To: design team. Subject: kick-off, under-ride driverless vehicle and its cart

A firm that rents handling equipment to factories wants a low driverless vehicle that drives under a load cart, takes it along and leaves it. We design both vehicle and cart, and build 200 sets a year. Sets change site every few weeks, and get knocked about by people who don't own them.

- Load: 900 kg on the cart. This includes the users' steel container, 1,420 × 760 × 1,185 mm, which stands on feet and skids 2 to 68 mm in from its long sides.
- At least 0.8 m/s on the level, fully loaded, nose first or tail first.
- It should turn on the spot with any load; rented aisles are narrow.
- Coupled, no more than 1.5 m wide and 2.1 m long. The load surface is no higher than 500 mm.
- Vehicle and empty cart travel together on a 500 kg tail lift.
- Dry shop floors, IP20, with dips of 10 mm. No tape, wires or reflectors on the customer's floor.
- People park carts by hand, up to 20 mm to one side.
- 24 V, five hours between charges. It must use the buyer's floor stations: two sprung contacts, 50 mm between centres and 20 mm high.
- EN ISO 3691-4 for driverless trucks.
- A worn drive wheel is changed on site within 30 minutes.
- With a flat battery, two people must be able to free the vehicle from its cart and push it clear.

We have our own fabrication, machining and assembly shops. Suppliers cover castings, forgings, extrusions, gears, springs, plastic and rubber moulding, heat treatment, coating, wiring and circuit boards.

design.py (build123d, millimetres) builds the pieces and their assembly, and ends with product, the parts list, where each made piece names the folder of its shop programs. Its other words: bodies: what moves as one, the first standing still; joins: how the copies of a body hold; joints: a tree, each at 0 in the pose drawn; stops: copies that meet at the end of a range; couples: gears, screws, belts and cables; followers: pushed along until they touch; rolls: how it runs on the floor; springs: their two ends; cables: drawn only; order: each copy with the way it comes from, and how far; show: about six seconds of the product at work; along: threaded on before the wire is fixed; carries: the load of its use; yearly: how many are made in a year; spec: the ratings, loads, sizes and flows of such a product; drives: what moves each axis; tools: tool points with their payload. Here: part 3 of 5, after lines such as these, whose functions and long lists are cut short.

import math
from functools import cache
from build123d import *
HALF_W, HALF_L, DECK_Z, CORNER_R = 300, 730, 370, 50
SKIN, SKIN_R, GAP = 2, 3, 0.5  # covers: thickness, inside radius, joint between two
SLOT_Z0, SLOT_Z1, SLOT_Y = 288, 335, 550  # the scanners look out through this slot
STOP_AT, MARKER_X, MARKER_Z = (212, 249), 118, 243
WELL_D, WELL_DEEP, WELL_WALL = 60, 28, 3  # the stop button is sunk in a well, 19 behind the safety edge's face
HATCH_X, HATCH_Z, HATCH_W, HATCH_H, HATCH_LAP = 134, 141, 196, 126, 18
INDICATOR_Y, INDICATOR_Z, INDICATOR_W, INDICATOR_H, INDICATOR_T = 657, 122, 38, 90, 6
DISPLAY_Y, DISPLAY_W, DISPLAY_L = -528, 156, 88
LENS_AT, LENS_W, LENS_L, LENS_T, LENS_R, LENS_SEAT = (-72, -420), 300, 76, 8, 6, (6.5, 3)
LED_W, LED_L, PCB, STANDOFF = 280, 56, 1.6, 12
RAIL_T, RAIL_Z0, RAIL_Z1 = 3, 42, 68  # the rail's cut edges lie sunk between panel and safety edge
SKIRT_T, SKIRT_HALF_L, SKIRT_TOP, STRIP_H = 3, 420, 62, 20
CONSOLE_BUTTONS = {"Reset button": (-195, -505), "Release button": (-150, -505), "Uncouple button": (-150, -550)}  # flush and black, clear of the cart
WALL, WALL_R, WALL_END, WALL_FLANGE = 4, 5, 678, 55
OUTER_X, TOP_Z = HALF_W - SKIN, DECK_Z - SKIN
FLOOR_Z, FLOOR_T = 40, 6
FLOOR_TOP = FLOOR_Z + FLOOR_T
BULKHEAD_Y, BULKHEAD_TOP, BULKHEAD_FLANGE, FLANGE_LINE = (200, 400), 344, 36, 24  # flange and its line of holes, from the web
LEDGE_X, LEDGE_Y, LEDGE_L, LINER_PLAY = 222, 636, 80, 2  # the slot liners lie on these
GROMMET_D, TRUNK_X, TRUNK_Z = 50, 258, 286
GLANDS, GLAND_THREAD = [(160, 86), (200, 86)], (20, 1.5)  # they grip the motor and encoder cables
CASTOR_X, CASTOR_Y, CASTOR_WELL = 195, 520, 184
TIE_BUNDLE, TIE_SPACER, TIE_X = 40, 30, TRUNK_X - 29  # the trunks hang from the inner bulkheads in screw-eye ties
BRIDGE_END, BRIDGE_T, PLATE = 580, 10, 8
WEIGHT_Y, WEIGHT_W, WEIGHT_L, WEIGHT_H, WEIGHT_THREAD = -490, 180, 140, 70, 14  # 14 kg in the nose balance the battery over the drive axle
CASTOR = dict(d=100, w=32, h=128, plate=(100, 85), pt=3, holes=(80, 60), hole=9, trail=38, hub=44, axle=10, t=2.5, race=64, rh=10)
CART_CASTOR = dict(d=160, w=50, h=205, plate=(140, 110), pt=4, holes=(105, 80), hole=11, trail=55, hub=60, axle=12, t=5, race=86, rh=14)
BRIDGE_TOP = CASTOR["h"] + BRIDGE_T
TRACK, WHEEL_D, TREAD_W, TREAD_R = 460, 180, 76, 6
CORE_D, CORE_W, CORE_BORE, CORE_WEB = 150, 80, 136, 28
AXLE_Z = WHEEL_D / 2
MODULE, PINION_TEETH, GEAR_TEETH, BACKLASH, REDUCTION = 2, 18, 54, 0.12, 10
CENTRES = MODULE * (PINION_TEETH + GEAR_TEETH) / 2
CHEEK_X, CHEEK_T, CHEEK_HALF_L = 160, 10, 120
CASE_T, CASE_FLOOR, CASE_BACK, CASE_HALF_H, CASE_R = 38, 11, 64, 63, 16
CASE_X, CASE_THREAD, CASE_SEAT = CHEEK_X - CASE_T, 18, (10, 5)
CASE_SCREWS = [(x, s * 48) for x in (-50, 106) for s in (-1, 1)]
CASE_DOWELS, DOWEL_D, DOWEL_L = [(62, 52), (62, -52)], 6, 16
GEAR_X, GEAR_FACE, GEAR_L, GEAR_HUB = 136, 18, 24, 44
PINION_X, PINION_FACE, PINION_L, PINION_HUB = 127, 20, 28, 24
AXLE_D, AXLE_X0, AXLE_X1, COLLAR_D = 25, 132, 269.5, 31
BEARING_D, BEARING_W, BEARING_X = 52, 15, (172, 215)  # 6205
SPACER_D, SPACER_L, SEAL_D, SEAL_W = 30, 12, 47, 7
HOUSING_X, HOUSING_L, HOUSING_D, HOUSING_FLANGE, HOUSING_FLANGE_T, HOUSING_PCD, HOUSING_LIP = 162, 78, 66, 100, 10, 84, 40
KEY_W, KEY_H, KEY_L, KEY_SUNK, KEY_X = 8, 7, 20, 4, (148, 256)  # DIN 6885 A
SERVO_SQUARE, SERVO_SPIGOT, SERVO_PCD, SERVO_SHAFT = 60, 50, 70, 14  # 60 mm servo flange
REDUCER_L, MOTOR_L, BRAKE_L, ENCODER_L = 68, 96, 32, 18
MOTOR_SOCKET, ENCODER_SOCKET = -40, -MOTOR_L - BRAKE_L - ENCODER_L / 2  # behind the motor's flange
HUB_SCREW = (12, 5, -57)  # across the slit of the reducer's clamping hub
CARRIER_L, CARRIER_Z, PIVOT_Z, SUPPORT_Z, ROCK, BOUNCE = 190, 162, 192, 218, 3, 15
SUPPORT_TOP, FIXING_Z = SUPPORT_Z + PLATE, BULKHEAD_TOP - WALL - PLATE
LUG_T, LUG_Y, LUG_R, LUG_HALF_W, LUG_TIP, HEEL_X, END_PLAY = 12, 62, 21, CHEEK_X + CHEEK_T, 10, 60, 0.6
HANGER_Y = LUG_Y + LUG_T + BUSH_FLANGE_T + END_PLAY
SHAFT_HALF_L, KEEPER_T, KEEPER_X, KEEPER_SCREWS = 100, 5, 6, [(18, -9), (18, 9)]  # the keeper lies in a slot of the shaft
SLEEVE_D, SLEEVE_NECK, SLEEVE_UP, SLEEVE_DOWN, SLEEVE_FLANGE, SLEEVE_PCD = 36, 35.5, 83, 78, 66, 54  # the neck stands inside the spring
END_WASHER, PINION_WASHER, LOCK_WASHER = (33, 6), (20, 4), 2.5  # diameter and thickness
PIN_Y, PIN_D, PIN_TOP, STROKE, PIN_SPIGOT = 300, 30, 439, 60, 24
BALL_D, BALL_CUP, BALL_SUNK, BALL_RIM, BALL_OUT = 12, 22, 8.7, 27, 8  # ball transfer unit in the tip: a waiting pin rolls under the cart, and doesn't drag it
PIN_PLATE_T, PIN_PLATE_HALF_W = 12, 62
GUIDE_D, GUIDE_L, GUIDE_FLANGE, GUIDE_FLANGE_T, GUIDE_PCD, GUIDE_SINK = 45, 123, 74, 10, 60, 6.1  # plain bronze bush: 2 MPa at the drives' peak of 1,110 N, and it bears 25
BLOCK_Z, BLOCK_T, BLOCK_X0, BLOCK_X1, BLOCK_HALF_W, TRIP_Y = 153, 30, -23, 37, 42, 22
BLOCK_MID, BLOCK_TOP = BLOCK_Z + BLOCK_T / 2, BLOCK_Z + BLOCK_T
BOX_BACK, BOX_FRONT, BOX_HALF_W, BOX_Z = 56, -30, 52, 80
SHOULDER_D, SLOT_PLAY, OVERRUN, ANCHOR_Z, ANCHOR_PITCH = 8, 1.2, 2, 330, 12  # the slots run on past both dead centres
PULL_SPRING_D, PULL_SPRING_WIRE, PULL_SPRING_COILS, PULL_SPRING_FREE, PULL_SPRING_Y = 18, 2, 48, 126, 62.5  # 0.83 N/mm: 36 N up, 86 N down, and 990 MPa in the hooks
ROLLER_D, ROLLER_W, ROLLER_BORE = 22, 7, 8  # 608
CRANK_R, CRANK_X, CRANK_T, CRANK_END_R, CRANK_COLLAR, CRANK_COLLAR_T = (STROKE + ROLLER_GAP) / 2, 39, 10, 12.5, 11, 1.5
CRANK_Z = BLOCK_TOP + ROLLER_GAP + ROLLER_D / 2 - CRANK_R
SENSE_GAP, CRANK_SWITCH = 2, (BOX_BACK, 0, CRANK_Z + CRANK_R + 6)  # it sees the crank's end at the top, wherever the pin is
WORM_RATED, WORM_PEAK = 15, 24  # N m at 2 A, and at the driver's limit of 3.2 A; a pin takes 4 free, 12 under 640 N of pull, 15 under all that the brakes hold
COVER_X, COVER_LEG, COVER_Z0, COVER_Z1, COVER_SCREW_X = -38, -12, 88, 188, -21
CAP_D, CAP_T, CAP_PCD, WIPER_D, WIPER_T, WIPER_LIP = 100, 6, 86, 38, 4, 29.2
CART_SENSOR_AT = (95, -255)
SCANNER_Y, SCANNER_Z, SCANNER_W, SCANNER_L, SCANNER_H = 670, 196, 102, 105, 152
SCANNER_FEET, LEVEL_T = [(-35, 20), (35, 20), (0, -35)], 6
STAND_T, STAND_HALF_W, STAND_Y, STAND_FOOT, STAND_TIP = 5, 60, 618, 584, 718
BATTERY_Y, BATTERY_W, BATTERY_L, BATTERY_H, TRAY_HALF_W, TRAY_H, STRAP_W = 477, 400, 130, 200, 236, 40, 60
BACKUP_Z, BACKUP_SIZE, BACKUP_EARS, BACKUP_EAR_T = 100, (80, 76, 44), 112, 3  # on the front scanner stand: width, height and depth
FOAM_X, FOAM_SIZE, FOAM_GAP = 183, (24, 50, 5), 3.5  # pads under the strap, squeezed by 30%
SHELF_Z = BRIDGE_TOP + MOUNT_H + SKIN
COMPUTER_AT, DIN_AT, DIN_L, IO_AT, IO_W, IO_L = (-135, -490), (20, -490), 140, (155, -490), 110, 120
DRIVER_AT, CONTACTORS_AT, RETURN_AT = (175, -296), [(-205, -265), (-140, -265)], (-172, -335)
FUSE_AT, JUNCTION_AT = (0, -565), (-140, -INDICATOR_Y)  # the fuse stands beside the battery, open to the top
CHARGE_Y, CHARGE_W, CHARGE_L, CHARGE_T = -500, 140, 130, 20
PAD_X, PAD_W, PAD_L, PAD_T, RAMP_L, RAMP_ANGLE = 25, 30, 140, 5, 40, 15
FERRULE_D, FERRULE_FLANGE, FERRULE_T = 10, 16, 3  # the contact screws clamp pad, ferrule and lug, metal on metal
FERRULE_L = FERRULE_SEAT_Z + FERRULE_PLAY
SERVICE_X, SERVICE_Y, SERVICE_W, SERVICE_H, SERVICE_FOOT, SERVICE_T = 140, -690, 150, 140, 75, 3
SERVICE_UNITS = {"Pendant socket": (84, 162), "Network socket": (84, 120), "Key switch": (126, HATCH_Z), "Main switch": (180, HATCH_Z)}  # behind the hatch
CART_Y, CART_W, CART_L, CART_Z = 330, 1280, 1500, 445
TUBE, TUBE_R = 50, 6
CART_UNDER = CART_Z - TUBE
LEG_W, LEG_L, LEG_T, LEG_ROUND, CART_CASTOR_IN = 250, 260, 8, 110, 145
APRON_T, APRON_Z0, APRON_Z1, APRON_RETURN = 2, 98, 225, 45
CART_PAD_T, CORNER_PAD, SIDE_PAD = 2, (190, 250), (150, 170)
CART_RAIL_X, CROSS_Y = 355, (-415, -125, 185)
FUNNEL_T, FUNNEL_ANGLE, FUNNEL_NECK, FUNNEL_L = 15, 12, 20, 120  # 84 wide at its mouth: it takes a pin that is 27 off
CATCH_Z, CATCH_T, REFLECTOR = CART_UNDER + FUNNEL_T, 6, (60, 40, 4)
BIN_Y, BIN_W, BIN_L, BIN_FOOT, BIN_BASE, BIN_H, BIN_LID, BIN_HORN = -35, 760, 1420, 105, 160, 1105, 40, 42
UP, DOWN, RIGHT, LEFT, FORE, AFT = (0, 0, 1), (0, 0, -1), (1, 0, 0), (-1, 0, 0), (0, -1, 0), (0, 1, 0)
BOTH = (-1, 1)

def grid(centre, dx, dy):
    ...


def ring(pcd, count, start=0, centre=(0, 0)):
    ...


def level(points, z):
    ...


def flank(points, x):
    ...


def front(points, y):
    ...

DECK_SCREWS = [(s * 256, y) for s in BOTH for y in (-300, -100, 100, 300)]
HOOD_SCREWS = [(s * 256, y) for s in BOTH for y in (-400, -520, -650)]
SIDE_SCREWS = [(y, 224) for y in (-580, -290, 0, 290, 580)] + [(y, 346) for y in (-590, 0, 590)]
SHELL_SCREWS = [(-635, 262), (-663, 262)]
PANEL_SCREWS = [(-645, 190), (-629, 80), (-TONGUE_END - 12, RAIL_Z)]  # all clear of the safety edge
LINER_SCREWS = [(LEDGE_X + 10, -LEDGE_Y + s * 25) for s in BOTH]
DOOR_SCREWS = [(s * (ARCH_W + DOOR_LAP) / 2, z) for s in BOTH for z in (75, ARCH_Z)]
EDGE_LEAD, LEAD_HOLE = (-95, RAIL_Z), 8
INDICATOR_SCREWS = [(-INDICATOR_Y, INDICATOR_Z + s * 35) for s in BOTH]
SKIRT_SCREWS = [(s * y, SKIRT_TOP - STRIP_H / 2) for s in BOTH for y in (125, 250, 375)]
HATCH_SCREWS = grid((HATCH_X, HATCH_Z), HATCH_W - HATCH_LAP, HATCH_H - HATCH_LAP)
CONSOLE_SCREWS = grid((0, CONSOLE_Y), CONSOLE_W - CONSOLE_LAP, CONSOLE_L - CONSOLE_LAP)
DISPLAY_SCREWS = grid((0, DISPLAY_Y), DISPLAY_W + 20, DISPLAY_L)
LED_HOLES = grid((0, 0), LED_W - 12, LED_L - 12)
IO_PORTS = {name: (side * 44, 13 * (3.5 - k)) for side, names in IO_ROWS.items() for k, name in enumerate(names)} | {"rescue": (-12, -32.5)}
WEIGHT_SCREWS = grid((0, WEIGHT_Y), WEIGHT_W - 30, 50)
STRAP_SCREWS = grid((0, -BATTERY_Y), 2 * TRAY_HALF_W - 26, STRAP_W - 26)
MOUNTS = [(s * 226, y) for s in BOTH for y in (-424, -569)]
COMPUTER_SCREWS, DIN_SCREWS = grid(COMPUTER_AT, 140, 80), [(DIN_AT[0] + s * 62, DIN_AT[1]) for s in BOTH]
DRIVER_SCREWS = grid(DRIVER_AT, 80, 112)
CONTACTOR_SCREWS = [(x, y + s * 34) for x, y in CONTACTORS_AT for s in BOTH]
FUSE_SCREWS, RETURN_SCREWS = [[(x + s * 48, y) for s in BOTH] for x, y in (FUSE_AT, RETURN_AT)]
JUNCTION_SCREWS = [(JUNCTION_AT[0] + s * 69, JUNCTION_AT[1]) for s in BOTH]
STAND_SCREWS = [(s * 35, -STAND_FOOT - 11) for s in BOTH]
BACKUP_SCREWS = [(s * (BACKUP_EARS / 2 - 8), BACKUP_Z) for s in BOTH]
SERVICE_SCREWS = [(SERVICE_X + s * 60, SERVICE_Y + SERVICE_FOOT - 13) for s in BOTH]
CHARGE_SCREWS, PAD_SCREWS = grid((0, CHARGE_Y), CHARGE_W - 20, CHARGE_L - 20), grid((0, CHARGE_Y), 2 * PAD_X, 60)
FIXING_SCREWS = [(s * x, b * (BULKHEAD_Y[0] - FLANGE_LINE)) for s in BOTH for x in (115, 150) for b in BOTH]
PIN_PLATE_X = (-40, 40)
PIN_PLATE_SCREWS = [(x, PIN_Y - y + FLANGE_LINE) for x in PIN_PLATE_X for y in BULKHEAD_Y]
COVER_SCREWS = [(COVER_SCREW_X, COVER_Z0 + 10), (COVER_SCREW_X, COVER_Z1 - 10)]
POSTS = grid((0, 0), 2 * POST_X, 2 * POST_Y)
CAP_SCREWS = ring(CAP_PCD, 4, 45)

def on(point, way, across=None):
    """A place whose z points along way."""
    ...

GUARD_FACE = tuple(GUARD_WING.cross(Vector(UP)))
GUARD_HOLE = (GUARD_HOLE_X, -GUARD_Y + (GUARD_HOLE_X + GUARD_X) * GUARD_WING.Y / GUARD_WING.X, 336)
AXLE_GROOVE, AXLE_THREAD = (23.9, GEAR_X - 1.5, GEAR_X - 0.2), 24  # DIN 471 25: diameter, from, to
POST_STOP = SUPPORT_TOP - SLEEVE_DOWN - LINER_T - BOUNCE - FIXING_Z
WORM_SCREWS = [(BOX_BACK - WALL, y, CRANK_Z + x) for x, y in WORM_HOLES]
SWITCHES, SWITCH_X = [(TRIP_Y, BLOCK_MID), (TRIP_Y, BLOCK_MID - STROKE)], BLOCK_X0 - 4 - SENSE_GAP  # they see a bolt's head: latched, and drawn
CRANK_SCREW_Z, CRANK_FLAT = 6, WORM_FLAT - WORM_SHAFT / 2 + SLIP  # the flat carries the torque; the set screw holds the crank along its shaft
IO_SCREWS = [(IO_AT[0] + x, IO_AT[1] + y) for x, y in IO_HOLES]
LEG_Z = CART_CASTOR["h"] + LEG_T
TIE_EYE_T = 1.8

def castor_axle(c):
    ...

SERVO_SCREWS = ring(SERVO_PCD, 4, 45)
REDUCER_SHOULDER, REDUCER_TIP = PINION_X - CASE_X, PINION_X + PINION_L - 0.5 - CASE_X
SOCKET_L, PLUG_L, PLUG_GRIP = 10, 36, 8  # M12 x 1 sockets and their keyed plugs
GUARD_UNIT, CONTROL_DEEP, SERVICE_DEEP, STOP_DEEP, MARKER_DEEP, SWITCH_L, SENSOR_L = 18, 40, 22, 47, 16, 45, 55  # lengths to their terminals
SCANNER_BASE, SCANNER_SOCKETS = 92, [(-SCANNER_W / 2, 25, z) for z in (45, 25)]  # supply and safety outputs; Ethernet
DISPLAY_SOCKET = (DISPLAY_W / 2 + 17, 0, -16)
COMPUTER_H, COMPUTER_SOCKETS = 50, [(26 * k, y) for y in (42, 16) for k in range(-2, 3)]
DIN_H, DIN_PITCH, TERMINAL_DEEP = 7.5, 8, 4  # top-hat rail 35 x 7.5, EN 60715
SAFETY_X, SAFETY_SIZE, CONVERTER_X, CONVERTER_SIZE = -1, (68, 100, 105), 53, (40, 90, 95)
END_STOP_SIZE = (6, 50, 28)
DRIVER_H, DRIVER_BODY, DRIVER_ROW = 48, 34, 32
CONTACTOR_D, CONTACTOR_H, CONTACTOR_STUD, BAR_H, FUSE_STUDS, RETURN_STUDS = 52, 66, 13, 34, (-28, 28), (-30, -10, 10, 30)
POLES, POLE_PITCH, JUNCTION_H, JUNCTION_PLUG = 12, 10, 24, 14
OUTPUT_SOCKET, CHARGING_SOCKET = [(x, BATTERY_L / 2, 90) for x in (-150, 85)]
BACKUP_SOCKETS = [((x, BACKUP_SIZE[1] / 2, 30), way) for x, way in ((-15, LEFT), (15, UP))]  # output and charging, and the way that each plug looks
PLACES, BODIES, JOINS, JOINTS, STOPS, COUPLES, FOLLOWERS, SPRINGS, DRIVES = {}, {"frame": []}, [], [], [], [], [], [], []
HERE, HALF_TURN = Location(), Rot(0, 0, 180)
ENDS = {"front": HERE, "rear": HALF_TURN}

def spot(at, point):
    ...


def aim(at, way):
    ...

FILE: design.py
class Bench:
    """Collects the steps that put copies into one body; places and ways are given in the frame `at`."""

    def __init__(self, at=HERE, body="frame", steps=None):
        self.at, self.body, self.steps = at, body, [] if steps is None else steps

    def within(self, at=HERE, body=None):
        return Bench(self.at * at, body or self.body, self.steps)

    def aside(self, at=HERE, body=None):
        return Bench(self.at * at, body or self.body)

    def place(self, piece, places, body=None):
        known = PLACES.setdefault(piece, [])
        names = [f"{piece}-{len(known) + k + 1}" for k in range(len(places))]
        known += [self.at * p for p in places]
        BODIES.setdefault(body or self.body, []).extend(names)
        return names

    def step(self, names, way, travel, first=()):
        if not self.steps:
            self.steps.append({"put": names})
        elif first:
            self.steps.append({"put": names, "path": [aim(self.at, m) for m in [*first, Vector(way) * travel]]})
        else:
            self.steps.append({"put": names, "from": aim(self.at, way), "travel": travel})

    def put(self, piece, places, way=UP, travel=400, body=None, join=None, to=(), first=()):
        names = self.place(piece, places, body)
        self.step(names, way, travel, first)
        JOINS.extend([name, other, join] for name in names for other in to)
        return names

    def fix(self, piece, points, way, travel=60, **more):
        """Screws, nuts and fittings that go in along their own axis."""
        return self.put(piece, [on(p, way) for p in points], way, travel, **more)

    def mount(self, name, bench, way, travel=400, first=()):
        self.steps.append({"group": name, "steps": bench.steps})
        self.step(["@" + name], way, travel, first)

    def joint(self, name, kind, parent, point, axis, **more):
        JOINTS.append({"name": name, "type": kind, "on": parent, "moves": name, "at": spot(self.at, point), "axis": aim(self.at, axis), **more})

    def panel_unit(self, piece, point, way, nut="Ring nut M22", wall=SKIN):
        self.fix(piece, [point], way, 80)
        self.fix(nut, [Vector(point) - Vector(way) * wall], tuple(-Vector(way)), 80)

    def plug(self, sockets, way, piece="Plug M12", outlet=None):
        self.put(piece, [on(Vector(p) + Vector(way) * (SOCKET_L - PLUG_GRIP), way, outlet) for p in sockets], way, 15)


def weld(*pairs):
    JOINS.extend([a, b, "weld"] for a, b in pairs)


def end_bolts(bench, points, z):
    for piece, lift in (("End washer", 0), ("Lock washer M10", END_WASHER[1]), ("Hex bolt M10x25", END_WASHER[1] + LOCK_WASHER)):
        bench.fix(piece, level(points, z + lift), UP)


WHEELS = []


def castor(bench, name, point, c, piece, trails):
    """The wheel trails toward +y or -y."""
    unit = bench.within(Pos(*point))
    swung = unit.within(Rot(0, 0, -90 * trails))
    plate = unit.place(f"{piece} plate", [HERE])
    fork = swung.place(f"{piece} fork", [HERE], f"{name} swivel")
    wheel = swung.place(f"{piece} wheel", [HERE], f"{name} wheel")
    unit.step(plate + fork + wheel, DOWN, 220)
    unit.joint(f"{name} swivel", "hinge", bench.body, (0, 0, 0), UP)
    swung.joint(f"{name} wheel", "hinge", f"{name} swivel", castor_axle(c), AFT)
    return [f"{name} wheel", *wheel]


def build_frame(line):
    floors = line.put("Floor plate", [at * Pos(0, 0, FLOOR_Z) for at in ENDS.values()])
    bulkheads = line.put("Bulkhead", [at * Pos(0, -y, 0) for at in ENDS.values() for y in BULKHEAD_Y])
    bridges = line.put("Castor bridge", [at * Pos(0, 0, CASTOR["h"]) for at in ENDS.values()])
    walls = [line.within(at).put("Side wall", [HERE], RIGHT, 100)[0] for at in ENDS.values()]
    weld(*[(b, floors[k // 2]) for k, b in enumerate(bulkheads)], *zip(bridges, bulkheads[1::2]), *[(w, p) for w in walls for p in floors + bulkheads + bridges])  # MIG fillets
    for at, wall in zip(ENDS.values(), walls):
        line.within(at).put("Ledge", [Pos(0, s * LEDGE_Y, SLOT_Z0 - SKIN - WALL) for s in BOTH], LEFT, 60, join="weld", to=[wall])
    for at, bulkhead in zip(PLACES["Bulkhead"], bulkheads):  # the flanges' holes are drilled through one jig, in the welded frame
        seats = [on((x, FLANGE_LINE, BULKHEAD_TOP - WALL), DOWN) for x in PIN_PLATE_X]
        line.within(at).put("Clinch nut M6", seats, UP, 100, join="press", to=[bulkhead], first=[(0, 0, -10), (0, 40, 0)])
    for at, inner, outer in zip(ENDS.values(), bulkheads[::2], bulkheads[1::2]):
        end, trunks = line.within(at), [(s * TRUNK_X, TRUNK_Z) for s in BOTH]
        end.fix("Grommet", front(trunks, -BULKHEAD_Y[0]), AFT, 20, join="snap", to=[inner])
        glands = [on(p, FORE) for p in front(GLANDS, -BULKHEAD_Y[0] - WALL)]
        end.step([name for piece in ("Gland body", "Gland seal", "Gland nut") for name in end.place(piece, glands)], FORE, 20)
        end.fix("Grommet", front(trunks, -BULKHEAD_Y[1]), AFT, 20, join="snap", to=[outer])
        for s in BOTH:
            hook = end.within(on((s * TIE_X, FLANGE_LINE - BULKHEAD_Y[0], BULKHEAD_TOP - WALL), DOWN, (s, 0, 0)))
            for piece, z in (("Tie spacer", 0), ("Cable tie", TIE_SPACER), ("Cap screw M4x40", TIE_SPACER + TIE_EYE_T)):
                hook.fix(piece, [(0, 0, z)], UP)
    for (name, b), (side, a) in [(e, s) for e in zip(ENDS, BOTH) for s in zip(("right", "left"), BOTH)]:
        centre, under = (a * CASTOR_X, b * CASTOR_Y), CASTOR["h"] - CASTOR["pt"]
        WHEELS.append(castor(line, f"{name} {side} castor", (*centre, CASTOR["h"]), CASTOR, "Castor", 1))
        line.fix("Lock washer M8", level(grid(centre, *CASTOR["holes"]), under), DOWN, 140)
        line.fix("Cap screw M8x14", level(grid(centre, *CASTOR["holes"]), under - 2), DOWN, 140)
    line.put("Counterweight", [Pos(0, WEIGHT_Y, FLOOR_TOP)], FORE, 320)
    line.fix("Cap screw M8x14", level(WEIGHT_SCREWS, FLOOR_Z), DOWN)

def build_wheel_drive(carrier, name, cheek):
    """In the side's frame z runs outward from the centre line along the axle."""
    wheel, pinion, rotor = f"{name} wheel", f"{name} pinion", f"{name} motor"
    z = lambda v: Pos(0, 0, v)
    shaft = carrier.aside(body=wheel)
    axle = shaft.put("Axle", [z(AXLE_X0)])
    for x, way in zip(BEARING_X, (DOWN, UP)):
        inner, outer = shaft.place("Axle bearing inner", [z(x)]), shaft.place("Axle bearing outer", [z(x)], "carrier")
        shaft.step(inner + outer, way, 70)
        JOINS.append([*inner, *axle, "press"])
    hub = carrier.aside()
    housing = hub.put("Bearing housing", [z(HOUSING_X)])
    hub.put("Shaft seal", [on((0, 0, HOUSING_X + HOUSING_L), DOWN)], UP, 20, join="press", to=housing)
    hub.mount(f"{name} axle", shaft, DOWN, 130)  # the outer rings slide into their H7 bore, between its shoulder and a circlip
    hub.put("Bore circlip 52", [z(BEARING_X[0] - 2)], DOWN, 60, join="snap", to=housing)
    for x, way in ((BEARING_X[0] - SPACER_L, DOWN), (BEARING_X[1] + BEARING_W, UP)):
        hub.put("Axle spacer", [z(x)], way, 60, wheel)
    hub.put("Key", [on((AXLE_D / 2 - KEY_SUNK, 0, x), RIGHT, UP) for x in KEY_X], RIGHT, 60, wheel, "press", axle)
    carrier.mount(f"{name} hub", hub, UP, 120)
    carrier.fix("Cap screw M6x20", level(ring(HOUSING_PCD, 6), CHEEK_X + CHEEK_T + HOUSING_FLANGE_T), UP, 110)
    gear = carrier.put("Wheel gear", [z(GEAR_X)], (0, -1, 0), 200, wheel, first=[(0, 0, -GEAR_L - 6)])
    carrier.put("Circlip 25", [z(AXLE_GROOVE[1] + 0.1)], (0, -1, 0), 200, wheel, "snap", axle, [(0, 0, -6)])

    box = carrier.aside()
    case = box.put("Gear case", [z(CASE_X)])
    box.put("Dowel", [Pos(x, y, CHEEK_X - DOWEL_L / 2) for x, y in CASE_DOWELS], UP, 30, join="press", to=case)
    train, mesh = box.within(Pos(CENTRES, 0, CASE_X)), Rot(0, 0, 180 / PINION_TEETH)
    output, sun = train.place("Reducer output", [mesh], pinion), train.place("Reducer input", [HERE], rotor)
    train.step(train.place("Reducer", [HERE]) + output + sun, DOWN, 60)
    train.fix("Cap screw M5x14", level(SERVO_SCREWS, CASE_FLOOR - CASE_SEAT[1]), UP)
    small = train.put("Pinion", [mesh * z(REDUCER_SHOULDER)], UP, 60, pinion)
    train.fix("Pinion washer", [(0, 0, REDUCER_SHOULDER + PINION_L)], UP, body=pinion)
    train.fix("Sunk screw M5x12", [(0, 0, REDUCER_SHOULDER + PINION_L + PINION_WASHER[1])], UP, body=pinion)
    motor = train.within(z(-REDUCER_L))
    stator, magnets = motor.place("Motor stator", [HERE]), motor.place("Motor rotor", [HERE], rotor)
    motor.step(stator + magnets + motor.place("Motor brake", [z(-MOTOR_L)]) + motor.place("Motor encoder", [z(-MOTOR_L - BRAKE_L)]), DOWN, 60)
    motor.fix("Cap screw M5x16", level(SERVO_SCREWS, -8), DOWN, 160)
    train.fix("Cap screw M4x14", [HUB_SCREW], AFT, body=rotor)
    JOINS.append([*sun, *magnets, "clamp"])
    for piece, socket in (("Motor plug", MOTOR_SOCKET), ("Encoder plug", ENCODER_SOCKET)):
        motor.plug([(SERVO_SQUARE / 2, 0, socket)], RIGHT, piece, DOWN)
    carrier.mount(f"{name} gearmotor", box, (0, -1, 0), 200, [(0, 0, GEAR_X - CHEEK_X - 5)])
    carrier.fix("Cap screw M6x25", level(CASE_SCREWS, CHEEK_X + CHEEK_T), UP, 120)

    rim, outside = carrier.aside(body=wheel), TRACK / 2 + CORE_W / 2
    face = on((0, 0, outside), DOWN)
    core = rim.put("Wheel core", [face])
    tyre = rim.put("Tyre", [face], UP, 100, join="overmould", to=core)  # it is moulded in place, not slid on
    carrier.mount(f"{name} rim", rim, UP, 100)
    end_bolts(carrier.within(body=wheel), [(0, 0)], outside)

    axis = UP if aim(carrier.at, UP)[0] > 0 else DOWN  # both wheels count forward alike
    carrier.joint(wheel, "hinge", "carrier", (0, 0, TRACK / 2), axis)
    carrier.joint(pinion, "hinge", "carrier", (CENTRES, 0, PINION_X), axis)
    carrier.joint(rotor, "hinge", "carrier", (CENTRES, 0, 0), axis)
    COUPLES.append({"follows": pinion, "drive": wheel, "ratio": -GEAR_TEETH / PINION_TEETH, "between": small + gear})
    COUPLES.append({"follows": rotor, "drive": pinion, "ratio": REDUCTION, "between": sun + output, "unit": True})
    DRIVES.append({"joint": wheel, "by": stator + magnets, "rated": 34, "peak": 50, "speed": 600, "brake": True})  # 1.27 N m x 30 x 0.9 at 3,000 rpm; the driver limits the peak
    WHEELS.append([wheel, *tyre])


def build_drive_module(line):
    carrier = line.aside(body="carrier")
    plate = carrier.put("Carrier plate", [Pos(0, 0, CARRIER_Z)])
    sides = {name: carrier.within(at * on((0, 0, AXLE_Z), RIGHT)) for name, at in zip(("left", "right"), ENDS.values())}
    cheeks = [side.put("Cheek", [Pos(0, 0, CHEEK_X)], UP, 50, join="weld", to=plate) for side in sides.values()]
    pivots = [at * on((0, 0, PIVOT_Z), FORE) for at in ENDS.values()]
    lugs = carrier.put("Pivot lug", [p * Pos(0, 0, LUG_Y) for p in pivots], UP, 60, join="weld", to=plate)
    for p, lug in zip(pivots, lugs):
        carrier.within(p).fix("Pivot bush", [(0, 0, LUG_Y + LUG_T)], UP, join="press", to=[lug])
    for (name, side), cheek in zip(sides.items(), cheeks):
        build_wheel_drive(side, name, cheek)

    slide = line.aside(body="suspension")
    support = slide.put("Support plate", [Pos(0, 0, SUPPORT_Z)])
    hangers = slide.put("Hanger", [p * Pos(0, 0, HANGER_Y) for p in pivots], DOWN, 60, join="weld", to=support)
    top_bushes, low_bushes = [], []
    for post in POSTS:
        guide = slide.within(Pos(*post, SUPPORT_TOP) * Rot(0, 0, math.copysign(90, post[1])))
        sleeve = guide.put("Guide sleeve", [HERE], DOWN, 120)
        guide.fix("Cap screw M6x16", level(ring(SLEEVE_PCD, 3), -2 * PLATE), DOWN, 90)
        top_bushes += guide.fix("Guide bush", [(0, 0, SLEEVE_UP)], UP, join="press", to=sleeve)
        low_bushes += guide.fix("Guide bush", [(0, 0, -SLEEVE_DOWN)], DOWN, join="press", to=sleeve)

    head = line.aside()
    head.put("Fixing plate", [Pos(0, 0, FIXING_Z)])
    posts = head.put("Guide post", [Pos(*p, FIXING_Z) for p in POSTS], DOWN, 30)
    end_bolts(head, POSTS, FIXING_Z + PLATE)  # tightened last, with the sleeves run up to the shoulders
    springs = head.put("Drive spring", [Pos(*p, SUPPORT_TOP) for p in POSTS], DOWN, 220)
    head.mount("support", slide, DOWN, 220)
    clips = []
    for p, post in zip(POSTS, posts):
        clips += head.put("Circlip 25", [Pos(*p, FIXING_Z + POST_STOP - 1.2)], DOWN, 30, join="snap", to=[post])
    head.mount("wheel carrier", carrier, DOWN, 150)
    pivot = head.within(pivots[0], "suspension")
    pivot.put("Rocking shaft", [HERE], UP, 300)
    pivot.put("Keeper", [Pos(0, 0, HANGER_Y + LUG_T)], UP, 120, first=[(6, 0, 0)])
    pivot.fix("Cap screw M5x14", level(KEEPER_SCREWS, HANGER_Y + LUG_T + KEEPER_T), UP, 120)
    line.mount("drive module", head, DOWN, 380)
    line.fix("Cap screw M8x12", level(FIXING_SCREWS, BULKHEAD_TOP), UP)

    line.joint("suspension", "slide", "frame", (0, 0, SUPPORT_Z), UP, range=[-BOUNCE, BOUNCE], holds_by="load")  # the floor sets it, against the springs
    line.joint("carrier", "hinge", "suspension", (0, 0, PIVOT_Z), AFT, range=[-ROCK, ROCK], holds_by="load")
    STOPS.append({"joint": "suspension", "at": BOUNCE, "between": [top_bushes[0], posts[0]]})
    STOPS.append({"joint": "suspension", "at": -BOUNCE, "between": [low_bushes[0], clips[0]]})
    STOPS.extend({"joint": "carrier", "at": s * ROCK, "between": [*plate, hangers[0]]} for s in BOTH)
    SPRINGS.extend({"copy": s, "from": ["suspension", [*p, SUPPORT_TOP]], "to": ["frame", [*p, FIXING_Z]]} for s, p in zip(springs, POSTS))


def build_pin_unit(end, name):
    pin, crank, roller, ball = [f"{name} {body}" for body in ("pin", "crank", "roller", "ball")]
    unit, top = end.aside(Pos(0, -PIN_Y, 0)), BULKHEAD_TOP + PIN_PLATE_T
    plate = unit.put("Pin plate", [Pos(0, 0, BULKHEAD_TOP)])
    housing = unit.put("Pin housing", [HERE], DOWN, 30, join="weld", to=plate)
    bush = unit.put("Pin bush", [on((0, 0, top), DOWN)], UP, 80)
    unit.fix("Cap screw M6x16", level(ring(GUIDE_PCD, 4, 45), top + GUIDE_FLANGE_T - GUIDE_SINK), UP)
    unit.put("Crank switch", [on((CRANK_X + CRANK_T + SENSE_GAP, *CRANK_SWITCH[1:]), LEFT)], RIGHT, 40)
    unit.fix("Sensor nut M12", [CRANK_SWITCH], RIGHT)
    worm = on((BOX_BACK, 0, CRANK_Z), LEFT, UP)  # its motor hangs down
    motor = unit.place("Pin motor", [worm]) + unit.place("Pin motor shaft", [worm * HALF_TURN], crank)
    unit.step(motor + unit.place("Pin gearbox", [worm]) + unit.place("Pin motor tags", [worm]), RIGHT, 40)
    unit.fix("Button screw M4x12", WORM_SCREWS, LEFT, 120)

    arm = unit.aside(on((CRANK_X + CRANK_T, 0, CRANK_Z), LEFT, UP), crank)
    web = arm.put("Crank", [HERE])
    stud = arm.fix("Crank pin", [(CRANK_R, 0, CRANK_T)], UP, 30, join="press", to=web)
    seat = Pos(CRANK_R, 0, CRANK_T + CRANK_COLLAR_T)
    inner, outer = arm.place("Roller inner", [seat]), arm.place("Roller outer", [seat], roller)
    arm.step(inner + outer, UP, 30)
    JOINS.append([*inner, *stud, "press"])
    arm.put("Circlip 8", [seat * Pos(0, 0, ROLLER_W + 0.05)], UP, 20, join="snap", to=stud)
    unit.mount(f"{name} crank arm", arm, LEFT, 120)
    unit.fix("Set screw M4x8", [(CRANK_X + CRANK_SCREW_Z, 0, CRANK_Z - CRANK_END_R)], DOWN, 100, body=crank)

    slider = unit.within(body=pin)
    lifter = slider.put("Pin block", [Pos(0, 0, BLOCK_Z)], LEFT, 100)
    buffer = slider.put("Pin buffer", [Pos(0, 0, BLOCK_TOP)], LEFT, 100, join="glue", to=lifter)
    shaft = slider.aside()
    stem = shaft.put("Tow pin", [Pos(0, 0, BLOCK_TOP)])
    tip = shaft.within(Pos(0, 0, PIN_TOP - BALL_OUT))
    cup = tip.place("Pin ball cup", [HERE])
    tip.step(cup + tip.place("Pin ball", [HERE], ball), UP, 30)
    JOINS.append([*cup, *stem, "glue"])
    slider.mount(f"{name} tipped pin", shaft, UP, 240)
    end_bolts(slider.within(on((0, 0, BLOCK_Z), DOWN)), [(0, 0)], 0)
    slider.fix("Hex bolt M6x10", [(BLOCK_X0, TRIP_Y, BLOCK_MID)], LEFT)
    for s in BOTH:
        guide = slider.fix("Guide screw", [(0, s * BLOCK_HALF_W, BLOCK_MID)], (0, s, 0))
        unit.fix("Anchor screw", [(0, s * BOX_HALF_W, ANCHOR_Z)], (0, s, 0))
        unit.put("Nut M6", [on((0, s * (BOX_HALF_W - WALL), ANCHOR_Z), (0, -s, 0))], LEFT, 60, first=[(0, -8 * s, 0)])
        low, high = (0, s * PULL_SPRING_Y, BLOCK_MID - SHOULDER_D / 2), (0, s * PULL_SPRING_Y, ANCHOR_Z + SHOULDER_D / 2)
        spring = unit.put("Pin spring", [Pos(*low)], LEFT, 80)
        SPRINGS.append({"copy": spring[0], "from": [pin, spot(unit.at, low)], "to": ["frame", spot(unit.at, high)]})
    STOPS.append({"joint": pin, "at": -STROKE - OVERRUN, "between": guide + housing})
    STOPS.append({"joint": pin, "at": 0, "between": buffer + bush})

    cover = unit.aside()
    cover.put("Switch plate", [HERE])
    cover.put("Pin switch", [on(p, RIGHT) for p in flank(SWITCHES, SWITCH_X)], LEFT, 60)
    cover.fix("Sensor nut M12", flank(SWITCHES, COVER_X), LEFT)
    cover.fix("Sensor nut M12", flank(SWITCHES, COVER_X + SKIN), RIGHT)
    unit.mount(f"{name} switches", cover, LEFT, 40)
    for s in BOTH:
        unit.fix("Button screw M4x6", front(COVER_SCREWS, s * (BOX_HALF_W + SKIN)), (0, s, 0))
    end.mount(f"{name} pin unit", unit, UP, 300, [(0, 16, 0)])
    end.within(Pos(0, -PIN_Y, 0)).fix("Cap screw M6x20", level(PIN_PLATE_SCREWS, top), UP)

    unit.joint(pin, "slide", "frame", (0, 0, top), UP, range=[-STROKE - OVERRUN, 0])
    unit.joint(ball, "hinge", pin, (0, 0, PIN_TOP - BALL_D / 2), RIGHT)  # it rolls every way
    # Half a turn a stroke. The crank switch ends the way up and the lower pin switch the way down, each with a short run on to dead centre.
    # At a drop-off the wheels go slack for a moment, to take the cart's push off the pins. If one still isn't down in 4 s, its crank runs back,
    # the vehicle shunts 2 mm, and it tries again.
    unit.joint(crank, "hinge", "frame", (CRANK_X, 0, CRANK_Z), RIGHT)
    unit.joint(roller, "hinge", crank, (CRANK_X, 0, CRANK_Z + CRANK_R), RIGHT)
    FOLLOWERS.append({"joint": pin, "between": lifter + outer, "toward": 1})
    DRIVES.append({"joint": crank, "by": motor, "rated": WORM_RATED, "peak": WORM_PEAK, "speed": 60, "brake": False})  # the worm holds it


MAIN_SWITCH = on(*front([SERVICE_UNITS["Main switch"]], SERVICE_Y), FORE)
BACKUP = on((0, -STAND_Y - STAND_T, BACKUP_Z), FORE)


def build_electrics(line):
    nose, tail = line.within(), line.within(HALF_TURN)
    for end in (nose, tail):
        end.put("Servo driver", [Pos(*DRIVER_AT, FLOOR_TOP)])
        end.fix("Cap screw M5x8", level(DRIVER_SCREWS, FLOOR_TOP + 3), UP, 340)
        end.put("Terminal strip", [Pos(*JUNCTION_AT, FLOOR_TOP)])
        end.fix("Cap screw M5x10", level(JUNCTION_SCREWS, FLOOR_TOP + 5), UP, 340)
    nose.put("Contactor", [Pos(*p, FLOOR_TOP) for p in CONTACTORS_AT])
    nose.put("Return bar", [Pos(*RETURN_AT, FLOOR_TOP)])
    nose.fix("Cap screw M5x10", level(CONTACTOR_SCREWS + RETURN_SCREWS, FLOOR_TOP + 5), UP, 340)
    tail.put("Fuse holder", [Pos(*FUSE_AT, BRIDGE_TOP)])
    tail.fix("Cap screw M5x14", level(FUSE_SCREWS, BRIDGE_TOP + 5), UP, 240)

    shoe, under = tail.aside(), FLOOR_Z - CHARGE_T
    shoe.put("Contact block", [Pos(0, CHARGE_Y, under)])
    shoe.fix("Charging pad", [(s * PAD_X, CHARGE_Y, under) for s in BOTH], DOWN)
    shoe.fix("Contact ferrule", level(PAD_SCREWS, under + FERRULE_L), UP)
    shoe.fix("Sunk screw M5x35", level(PAD_SCREWS, under - PAD_T), DOWN)
    for piece, z in (("Lock washer M5", 0), ("Nut M5", 1.6)):  # the cable's lug lies on the ferrule, and isn't drawn
        shoe.fix(piece, level(PAD_SCREWS, under + FERRULE_L + FERRULE_T + z), UP)
    tail.mount("charging contacts", shoe, DOWN, 60)
    tail.fix("Button screw M5x25", level(CHARGE_SCREWS, under), DOWN)

    service = nose.aside()
    service.put("Service bracket", [HERE])
    for piece, (x, z) in SERVICE_UNITS.items():
        service.panel_unit(piece, (x, SERVICE_Y, z), FORE, wall=SERVICE_T)
    service.put("Main contacts", [MAIN_SWITCH], AFT, 40)
    nose.mount("service panel", service, UP)
    nose.fix("Cap screw M5x8", level(SERVICE_SCREWS, FLOOR_TOP + SERVICE_T), UP, 340)

    shelf = nose.aside()
    plate = shelf.put("Control plate", [Pos(0, 0, SHELF_Z - SKIN)])
    shelf.fix("Clinch nut M4", level(COMPUTER_SCREWS + DIN_SCREWS, SHELF_Z - SKIN), DOWN, join="press", to=plate)
    shelf.put("Board standoff", [Pos(*p, SHELF_Z - SKIN) for p in IO_SCREWS], DOWN, 30, join="press", to=plate)
    shelf.put("Computer", [Pos(*COMPUTER_AT, SHELF_Z)])
    rail = shelf.put("DIN rail", [Pos(*DIN_AT, SHELF_Z)])
    shelf.fix("Button screw M4x6", level(COMPUTER_SCREWS, SHELF_Z + 2) + level(DIN_SCREWS, SHELF_Z + 1), UP, 120)
    stops = [("Rail end stop", x + s * (size[0] + END_STOP_SIZE[0]) / 2) for x, size, s in ((SAFETY_X, SAFETY_SIZE, -1), (CONVERTER_X, CONVERTER_SIZE, 1))]
    for piece, x in (stops[0], ("Safety controller", SAFETY_X), ("Converter", CONVERTER_X), stops[1]):
        shelf.put(piece, [Pos(x, DIN_AT[1], SHELF_Z)], UP, 200, join="clamp", to=rail, first=[(DIN_AT[0] + DIN_L / 2 + 40 - x, 0, 0)])
    shelf.put("IO board", [Pos(*IO_AT, SHELF_Z - SKIN + STANDOFF)])
    shelf.fix("Cap screw M3x6", level(IO_SCREWS, SHELF_Z - SKIN + STANDOFF + PCB), UP)
    shelf.within(Pos(*COMPUTER_AT, SHELF_Z)).plug(level(COMPUTER_SOCKETS, COMPUTER_H), UP)
    nose.fix("Rubber mount", level(MOUNTS, BRIDGE_TOP), UP, 260)
    nose.mount("control shelf", shelf, UP, 260)
    nose.fix("Button screw M6x8", level(MOUNTS, SHELF_Z), UP, 240)

    bay = line.within(Pos(0, BATTERY_Y, BRIDGE_TOP + SKIN))
    bay.put("Battery tray", [Pos(0, 0, -SKIN)], UP, 260)
    bay.put("Battery", [HERE], UP, 260)
    clamp = bay.aside()
    strap = clamp.put("Battery strap", [HERE])
    clamp.put("Foam pad", [Pos(s * FOAM_X, 0, BATTERY_H + FOAM_GAP) for s in BOTH], DOWN, 20, join="glue", to=strap)
    bay.mount("battery strap", clamp, UP, 260)
    tail.fix("Cap screw M6x10", level(STRAP_SCREWS, BRIDGE_TOP + 2 * SKIN), UP, 260)
    bay.plug([OUTPUT_SOCKET], AFT, "Power plug")
    bay.plug([CHARGING_SOCKET], AFT, "Charging plug")


def build_end(end, name):
    liner = end.aside()
    floor = liner.put("Slot floor", [HERE])
    liner.put("Slot guard", [HERE], UP, 50, join="weld", to=floor)  # short stitches, so that the sheet stays flat
    liner.panel_unit("Aerial" if name == "front" else "Sounder", GUARD_HOLE, GUARD_FACE)

    eye = end.aside()
    eye.put("Scanner stand", [HERE])
    scanner = eye.within(Pos(0, -SCANNER_Y, SCANNER_Z))
    scanner.fix("Levelling bush", level(SCANNER_FEET, -LEVEL_T), UP)
    scanner.step(scanner.place("Scanner body", [HERE]) + scanner.place("Scanner optics", [HERE]), UP, 40)
    scanner.fix("Cap screw M5x20", level(SCANNER_FEET, -LEVEL_T - STAND_T), DOWN, 160)
    scanner.plug(SCANNER_SOCKETS, LEFT)
    end.mount(f"{name} slot liner", liner, FORE, 260)
    end.fix("Button screw M4x6", [(s * x, y, SLOT_Z0) for x, y in LINER_SCREWS for s in BOTH], UP, 120)
    end.mount(f"{name} scanner", eye, FORE, 200)
    end.fix("Cap screw M5x10", level(STAND_SCREWS, FLOOR_TOP + STAND_T), UP, 340)
    if name == "front":  # in the nose, which no cart covers
        backup = end.aside(BACKUP)
        backup.put("Backup battery", [HERE])
        for socket, way in BACKUP_SOCKETS:
            backup.plug([socket], AFT, "Backup plug", way)
        end.mount("backup battery", backup, FORE, 140)
        end.fix("Cap screw M5x8", front(BACKUP_SCREWS, -STAND_Y - STAND_T - BACKUP_EAR_T), FORE, 140)

    shell, stop = end.aside(), f"{name} stop button"
    band = shell.put("End shell", [HERE])
    well = shell.within(on((STOP_AT[0], SKIN - HALF_L, STOP_AT[1]), FORE))
    well.put("Button well", [HERE], DOWN, 40, join="weld", to=band)
    button = well.within(Pos(0, 0, SKIN - WELL_DEEP))
    button.step(button.place("Stop button body", [HERE]) + button.place("Stop button head", [HERE], stop), UP, 60)
    button.fix("Ring nut M22", [(0, 0, -SKIN)], DOWN)
    button.put("Stop button contacts", [HERE], DOWN, 40)
    button.joint(stop, "slide", "frame", (0, 0, 39), DOWN, range=[0, 5])
    for s in BOTH:
        shell.panel_unit("Marker lamp", (s * MARKER_X, -HALF_L, MARKER_Z), FORE, "Lamp nut M10")
    end.mount(f"{name} shell", shell, FORE, 160)  # its leads are plugged in from below, where the end is still open
    for s in BOTH:
        end.fix("Button screw M4x6", flank(SHELL_SCREWS, s * HALF_W), (s, 0, 0))

    lower = end.aside()
    panel = lower.put("Front panel" if name == "front" else "Rear panel", [HERE])
    rail = lower.put("Bumper rail", [HERE], DOWN, 60, join="weld", to=panel)  # stitches
    for s in BOTH:
        out = (s, 0, 0)
        lower.fix("Clinch nut M4", flank(INDICATOR_SCREWS, s * OUTER_X), (-s, 0, 0), join="press", to=panel)
        lower.fix("Indicator", [(s * HALF_W, -INDICATOR_Y, INDICATOR_Z)], out)
        lower.fix("Button screw M4x10", flank(INDICATOR_SCREWS, s * (HALF_W + INDICATOR_T - 2)), out)
    if name == "front":
        lower.fix("Clinch nut M4", front(HATCH_SCREWS, SKIN - HALF_L), AFT, join="press", to=panel)
        lower.fix("Hatch", [(HATCH_X, -HALF_L, HATCH_Z)], FORE)
        lower.fix("Thumb screw", front(HATCH_SCREWS, -HALF_L - SKIN), FORE)
    lower.fix("Lead grommet", front([EDGE_LEAD], -HALF_L - RAIL_T), FORE, 20, join="snap", to=panel)
    lower.put("Safety edge", [HERE], FORE, 320, join="glue", to=rail)
    end.mount(f"{name} lower panel", lower, FORE, 320)  # its three leads have slack, and are plugged in before it goes home
    for s in BOTH:
        end.fix("Button screw M4x6", flank(PANEL_SCREWS, s * HALF_W), (s, 0, 0))


def build_covers(line):
    for name, at in ENDS.items():
        side = line.within(at)
        side.put("Side cover", [HERE], RIGHT, 60)
        side.fix("Button screw M4x6", flank(SIDE_SCREWS, HALF_W), RIGHT)
        side.fix("Wheel door", [(OUTER_X, 0, 0)], RIGHT)
        side.fix("Button screw M4x6", flank(DOOR_SCREWS, HALF_W), RIGHT)
        side.fix("Skirt", [(OUTER_X, 0, 0)], RIGHT)
        side.fix("Skirt strip", [(OUTER_X + SKIRT_T, 0, 0)], RIGHT)
        side.fix("Button screw M4x10", flank(SKIRT_SCREWS, OUTER_X + SKIRT_T + SKIN), RIGHT)
    for name, at in ENDS.items():
        end = line.within(at)
        lid = end.aside()
        top = lid.put("Front hood" if name == "front" else "Rear hood", [Pos(0, 0, TOP_Z)])
        lid.put("Hood rim", [HERE], DOWN, 40, join="weld", to=top)
        if name == "front":
            lid.fix("Clinch nut M4", level(CONSOLE_SCREWS, TOP_Z), DOWN, join="press", to=top)
        end.mount(f"{name} hood", lid, UP, 80)
        end.fix("Button screw M4x6", level(HOOD_SCREWS, DECK_Z), UP)

    console, face = line.aside(), DECK_Z + SKIN
    console.put("Console", [Pos(0, 0, DECK_Z)])
    console.put("Display", [Pos(0, DISPLAY_Y, DECK_Z)], DOWN, 40)
    console.fix("Button screw M4x8", level(DISPLAY_SCREWS, face), UP)
    console.within(Pos(0, DISPLAY_Y, DECK_Z)).plug([DISPLAY_SOCKET], RIGHT)
    for piece, point in CONSOLE_BUTTONS.items():
        console.panel_unit(piece, (*point, face), UP)
    light = console.within(Pos(*LENS_AT, 0))
    light.put("Status lens", [Pos(0, 0, face)], UP, 30)
    light.fix("Hex standoff", level(LED_HOLES, DECK_Z), DOWN)
    light.fix("Cap screw M3x12", level(LED_HOLES, face + LENS_T - LENS_SEAT[1]), UP)
    light.put("LED board", [Pos(0, 0, DECK_Z - STANDOFF - PCB)], DOWN, 40)
    light.fix("Cap screw M3x6", level(LED_HOLES, DECK_Z - STANDOFF - PCB), DOWN)
    line.mount("console", console, UP, 60)
    line.fix("Button screw M4x6", level(CONSOLE_SCREWS, face), UP)

    deck = line.aside()
    sheet = deck.put("Deck", [Pos(0, 0, TOP_Z)])
    deck.fix("Clinch nut M4", [(x, y + s * PIN_Y, TOP_Z) for x, y in CAP_SCREWS for s in BOTH], DOWN, join="press", to=sheet)
    deck.put("Cart sensor", [Pos(*CART_SENSOR_AT, DECK_Z + 5)], DOWN, 60)
    deck.fix("Sensor nut M18", level([CART_SENSOR_AT], DECK_Z), UP)
    deck.fix("Sensor nut M18", level([CART_SENSOR_AT], TOP_Z), DOWN, 70)
    line.mount("deck", deck, UP, 120)
    line.fix("Button screw M4x6", level(DECK_SCREWS, DECK_Z), UP)
    for s in BOTH:
        cap = line.within(Pos(0, s * PIN_Y, DECK_Z))
        cap.put("Wiper", [Pos(0, 0, -WIPER_T)], UP, 90)  # it lies on the bush, under the flange
        cap.put("Pin flange", [HERE], UP, 90)
        cap.fix("Button screw M4x10", level(CAP_SCREWS, CAP_T), UP)


CART_WHEELS = []


def build_cart(line):
    cart = line.aside(Pos(0, CART_Y, 0), "cart")
    x, y, z = (CART_W - TUBE) / 2, (CART_L - TUBE) / 2, CART_Z - TUBE / 2
    along = lambda x0, y0: on((x0, y0, z), AFT, DOWN)
    across = lambda x0, y0: on((x0, y0, z), RIGHT, DOWN)
    corners = [(a, b) for a in BOTH for b in BOTH]
    ends = cart.put("End tube", [across(TUBE / 2 - x, b * y) for b in BOTH])
    rails = cart.put("Long tube", [along(a * CART_RAIL_X, TUBE / 2 - y) for a in BOTH], UP, 80, join="weld", to=ends)  # MIG all round
    crosses = cart.put("Cross tube", [across(TUBE / 2 - CART_RAIL_X, v) for v in CROSS_Y], UP, 80, join="weld", to=rails)
    catch = cart.put("Catch plate", [Pos(0, -PIN_Y - CART_Y, CATCH_Z)], DOWN, 40, join="weld", to=[ends[0], crosses[0]])
    slotted = cart.put("Slotted catch plate", [Pos(0, PIN_Y - CART_Y, CATCH_Z)], DOWN, 40, join="weld", to=crosses[1:3])
    for s, over in zip(BOTH, (catch, slotted)):
        cart.put("Catch guide", [Pos(0, s * PIN_Y - CART_Y, CART_UNDER + FUNNEL_T / 2) * Rot(0, turn, 0) for turn in (0, 180)], DOWN, 40, join="weld", to=over)
    for a, rail in zip(BOTH, rails):
        cart.put("Side pad", [Pos(a * CART_RAIL_X, CROSS_Y[2], CART_Z) * Rot(0, 0, 90)], UP, 20, join="weld", to=[rail, crosses[2]])
    posts = cart.put("Corner post", [on((a * x, b * y, LEG_Z), UP, (-a, 0, 0)) for a, b in corners], DOWN, 80)
    sides = cart.put("Long tube", [along(a * x, TUBE / 2 - y) for a in BOTH], UP, 80)
    stubs = cart.put("Stub tube", [across(TUBE / 2 - x, 0), across(TUBE / 2 + CART_RAIL_X, 0)], UP, 80)
    weld(*zip(stubs, sides), *zip(stubs, rails))
    for a, side, stub in zip(BOTH, sides, stubs):
        cart.put("Side pad", [Pos(a * (CART_W - SIDE_PAD[0] - 2 * TUBE_R) / 2, 0, CART_Z)], UP, 20, join="weld", to=[side, stub])
    for (a, b), post in zip(corners, posts):
        side, end = sides[a > 0], ends[b > 0]
        weld((post, side), (post, end))
        cart.put("Corner pad", [Pos(a * (CART_W - CORNER_PAD[0]) / 2, b * (CART_L - CORNER_PAD[1]) / 2, CART_Z)], UP, 20, join="weld", to=[side, end])
        legs = [cart.put("Leg post", [on((u, v, LEG_Z), UP, (-a, 0, 0))], DOWN, 40, join="weld", to=[over])[0]
                for u, v, over in ((a * x, b * (CART_L / 2 - LEG_L + TUBE / 2), side), (a * (CART_W / 2 - LEG_W + TUBE / 2), b * y, end))]
        corner = lambda height: on((a * CART_W / 2, b * CART_L / 2, height), (0, 0, a * b), (-a, 0, 0))
        plate = cart.put("Leg plate", [corner(LEG_Z - LEG_T / 2)], DOWN, 40, join="weld", to=legs + [post])
        cart.put("Leg apron", [corner((APRON_Z0 + APRON_Z1) / 2)], DOWN, 60, join="weld", to=legs + [post])
    for (a, b), name in zip(corners, ("front right", "rear right", "front left", "rear left")):
        centre = (a * (CART_W / 2 - CART_CASTOR_IN), b * (CART_L / 2 - CART_CASTOR_IN))
        bolts = grid(centre, *CART_CASTOR["holes"])
        CART_WHEELS.append(castor(cart, f"cart {name}", (*centre, CART_CASTOR["h"]), CART_CASTOR, "Cart castor", -b))
        cart.fix("Cap screw M10x30", level(bolts, CART_CASTOR["h"] - CART_CASTOR["pt"]), DOWN, 200)
        cart.fix("Lock nut M10", level(bolts, LEG_Z), UP, 30)
    cart.put("Reflector", [Pos(CART_SENSOR_AT[0], CART_SENSOR_AT[1] - CART_Y, CATCH_Z)], DOWN, 20, join="glue", to=catch)
    line.mount("empty cart", cart, UP, 460)  # in use the vehicle drives under it with its pins down
    load = line.within(Pos(0, CART_Y + BIN_Y, CART_Z), "cart")
    box = load.place("Container", [HERE])
    load.step(box + load.place("Container lid", [Pos(0, 0, BIN_H)]), UP, 100)
    JOINS.extend([*box, rail, "rests"] for rail in rails)
    # The cart is a vehicle of its own, on its own castors, that only the two pins tie to this one
    line.joint("cart", "slide", "frame", (0, CART_Y, CART_UNDER), AFT, range=[0, CART_L], comes_out=True, lifts_off=True, after={f"{name} crank": 180 for name in ENDS})


line = Bench()
build_frame(line)
for name, at in ENDS.items():
    build_pin_unit(line.within(at), name)
build_drive_module(line)
build_electrics(line)

for name, at in ENDS.items():
    build_end(line.within(at), name)
build_covers(line)
build_cart(line)


# ---- Cables
#
# Rails
#   Battery, 24 V, 45 A rated and 65 A peak: battery plug, 70 A fuse, main switch, contactor 1, by 16 mm2. Everything returns to the return bar.
#   Drives, 24 V, 40 A rated and 60 A peak: contactors 1 and 2 in series, then both servo drivers, by 10 mm2.
#   Controls, 24 V, 10 A: the converter, fed ahead of the contactors, supplies computer, safety controller and I/O board.
#     Its 4 mm2 feed is a tap under 1 m long, which ends at the converter's own 15 A fuse.
#   Pin motors, 24 V, 4 A rated and 6.4 A peak: out of the I/O board's motor supply socket, through two force-guided relay contacts in series
#     in the safety controller, and back by the same red cable, of 1 mm2.
#   Rescue, 24 V, 4 A: the backup battery, kept charged from the front terminal strip, feeds the uncouple and release buttons by red
#     cables of 1 mm2. It needs neither main battery, main fuse, main switch, converter nor safety controller.
#   Charging, 29 V, 30 A: the pads under the floor, to the battery's charging port; dead until its protection board finds a charger.
#   Logic, 5 V, 0.1 A: the regulator on the I/O board.
# Drivers and inputs
#   Wheel motors, 20 A rated and 30 A peak, and their brakes: the nearer servo driver, by the orange cable (4 x 4 mm2 and a pair) and a 30 A
#     M23 plug; encoders by the green one.
#   Servo drivers: the computer, by the violet CAN cable, which goes on from the front driver to the rear one. A yellow cable from the safety
#     controller gives each its logic supply (which also precharges it), stop and torque-off signals, and brings back
#     the encoder's two channels. So the encoders count on through every stop.
#   I/O board: the computer, by the violet RS-485 cable; the computer's port biases the line.
#   Pin motors, 2 A: one reversing bridge each on the I/O board, limited to 3.2 A, by a red and a black wire. Crank switches, pin switches and
#     cart sensor: its inputs, by grey cables; the board passes both upper pin switches and the cart sensor straight on to the safety controller.
#   Marker lamps, indicators, sounder and status light: MOSFETs on the I/O board, by the grey cable to each end's terminal strip; the status light by its own.
#   Stop buttons, safety edges and key: the safety controller, by the yellow cable from each terminal strip; reset and release by their own.
#   Scanners: supply, safety outputs and field choice by the black cable to the safety controller, which picks the fields by wheel speed,
#     direction and whether a cart is latched; their scans go to the computer by the green Ethernet cable.
#   Contactor coils: the safety controller's two outputs.
#   Display, aerial, pendant and network sockets: the computer. It has no fan.
# Plugs on the I/O board, a kind for each pin-out
#   Supply: Mini-Fit Jr, 2 ways. Rescue: Micro-Fit, 2 ways. Pin motors: VH, 2 ways; their supply loop: VH, 3 ways.
#   Status light, sensors, front and rear lamps: XH, 2, 3, 4 and 5 ways. Bus and interlocks: PH, 3 and 4 ways.
# Stops
#   Someone in a scanner's field: the motors brake to a standstill, watched by the safety controller; then torque is off and the brakes hold.
#   A stop button, a safety edge, or a ramp that isn't kept: both contactors and both relay contacts open at once. All four drives are dead,
#     the wheel brakes close, and the worms hold the pins where they are.
# Without power
#   The release button, while it is held, feeds both brakes (0.6 A) from the backup battery, through a diode in each driver, so that the train
#     can be pushed; its second contact has the safety controller, if that is alive, open the contactors.
#   The uncouple button, while it is held, feeds the I/O board and its bridges from the backup battery. If the controls' rail is dead, the board
#     draws the pins, one after the other; the cart then rolls off, and the rear hood, main fuse and battery lie open.
# A cable of several cores is drawn to one terminal, and without its lugs or board plug

CABLES, BEND = [], 3.3  # bend radius in diameters
RED, DARK, ASH, YELLOW, ORANGE, GREEN, VIOLET = [f"{colour} rubber" for colour in ("red", "black", "grey", "yellow", "orange", "green", "#6a3fa0")]


def cable(d, finish, *stations, at=HERE, sprung=0):
    """Runs through the stations with round corners; a dict changes only the coordinates that it names. The first points may ride on the carrier."""
    corners = []
    for station in stations:
        corners.append(Vector(*[station.get(k, v) for k, v in zip("xyz", corners[-1])]) if isinstance(station, dict) else Vector(station))
    ways = [(b - a).normalized() for a, b in zip(corners, corners[1:])]
    points = [(corners[0], ways[0])]
    for corner, a, b in zip(corners[1:], ways, ways[1:]):
        back = max(BEND * d * math.tan(math.radians(a.get_angle(b)) / 2), d)
        points += [(corner - a * back, a), (corner + b * back, b)]
    points.append((corners[-1], ways[-1]))
    CABLES.append({"d": d, "finish": finish, "through": [["carrier" if k < sprung else "frame", spot(at, p), aim(at, way)] for k, (p, way) in enumerate(points)]})


to = dict


def onto(terminal):
    """Over a terminal that looks up, and down into it."""
    return to(x=terminal[0], y=terminal[1]), terminal


def arch(d, finish, start, height, end):
    cable(d, finish, start, to(z=height), *onto(end))


def lane(side, column, row):
    """A cable's place in the grommets along one wall, counted from the inside and from below: power at -x, signals at +x."""
    pitch, middle = (7.5, 1.5) if side > 0 else (10, 1)
    return side * (TRUNK_X + pitch * (column - middle)), TRUNK_Z + pitch * (row - middle)


def plug_end(socket, way, length=PLUG_L):
    return Vector(socket) + Vector(way) * (SOCKET_L - PLUG_GRIP + length)


def tail(point):
    return spot(HALF_TURN, point)


def pole(k):
    return (JUNCTION_AT[0] + POLE_PITCH * (k - (POLES - 1) / 2), JUNCTION_AT[1], FLOOR_TOP + JUNCTION_H + JUNCTION_PLUG)


def din_terminal(x, size, row, k):
    return (x + DIN_PITCH * k, DIN_AT[1] + row * (size[1] / 2 - 10), SHELF_Z + DIN_H + size[2] - TERMINAL_DEEP)


def safety(row, k):
    return din_terminal(SAFETY_X, SAFETY_SIZE, row, k)


def converter(row, k):
    return din_terminal(CONVERTER_X, CONVERTER_SIZE, row, k - 1.5)


def io_port(name):
    return (IO_AT[0] + IO_PORTS[name][0], IO_AT[1] + IO_PORTS[name][1], SHELF_Z - SKIN + STANDOFF + PCB)


def driver(x, row=-1):
    return (DRIVER_AT[0] + x, DRIVER_AT[1] + row * DRIVER_ROW, FLOOR_TOP + DRIVER_H)


def button(name, dx=0, dy=0):
    x, y = CONSOLE_BUTTONS[f"{name} button"]
    return (x + dx, y + dy, DECK_Z + SKIN - CONTROL_DEEP)


def contactor(k, side, beside=0):
    return (CONTACTORS_AT[k][0] + beside, CONTACTORS_AT[k][1] + side * CONTACTOR_STUD, FLOOR_TOP + CONTACTOR_H)


PORTS = dict(zip(
    ("display", "supply", "I/O", "CAN", "safety", "aerial", "pendant", "network", "front scanner", "rear scanner"),
    [tuple(plug_end((COMPUTER_AT[0] + x, COMPUTER_AT[1] + y, SHELF_Z + COMPUTER_H), UP)) for x, y in COMPUTER_SOCKETS],
))
PLUS, MINUS, CAN_IN, CAN_OUT = [driver(x) for x in (-35, -20, 35, 15)]
LOGIC = driver(31, 1)
RETURNS = [(RETURN_AT[0] + x, RETURN_AT[1], FLOOR_TOP + BAR_H) for x in RETURN_STUDS]
UNDER_SLOT, OVER_BRIDGE = SLOT_Y + 15, BATTERY_Y  # between these the cables from the ends rise to the grommets
BEHIND_SCANNER, BEHIND_PIN = 600, 385  # where cables cross from one side to the other
BEHIND_PLUG = 652  # where the battery's leads turn back
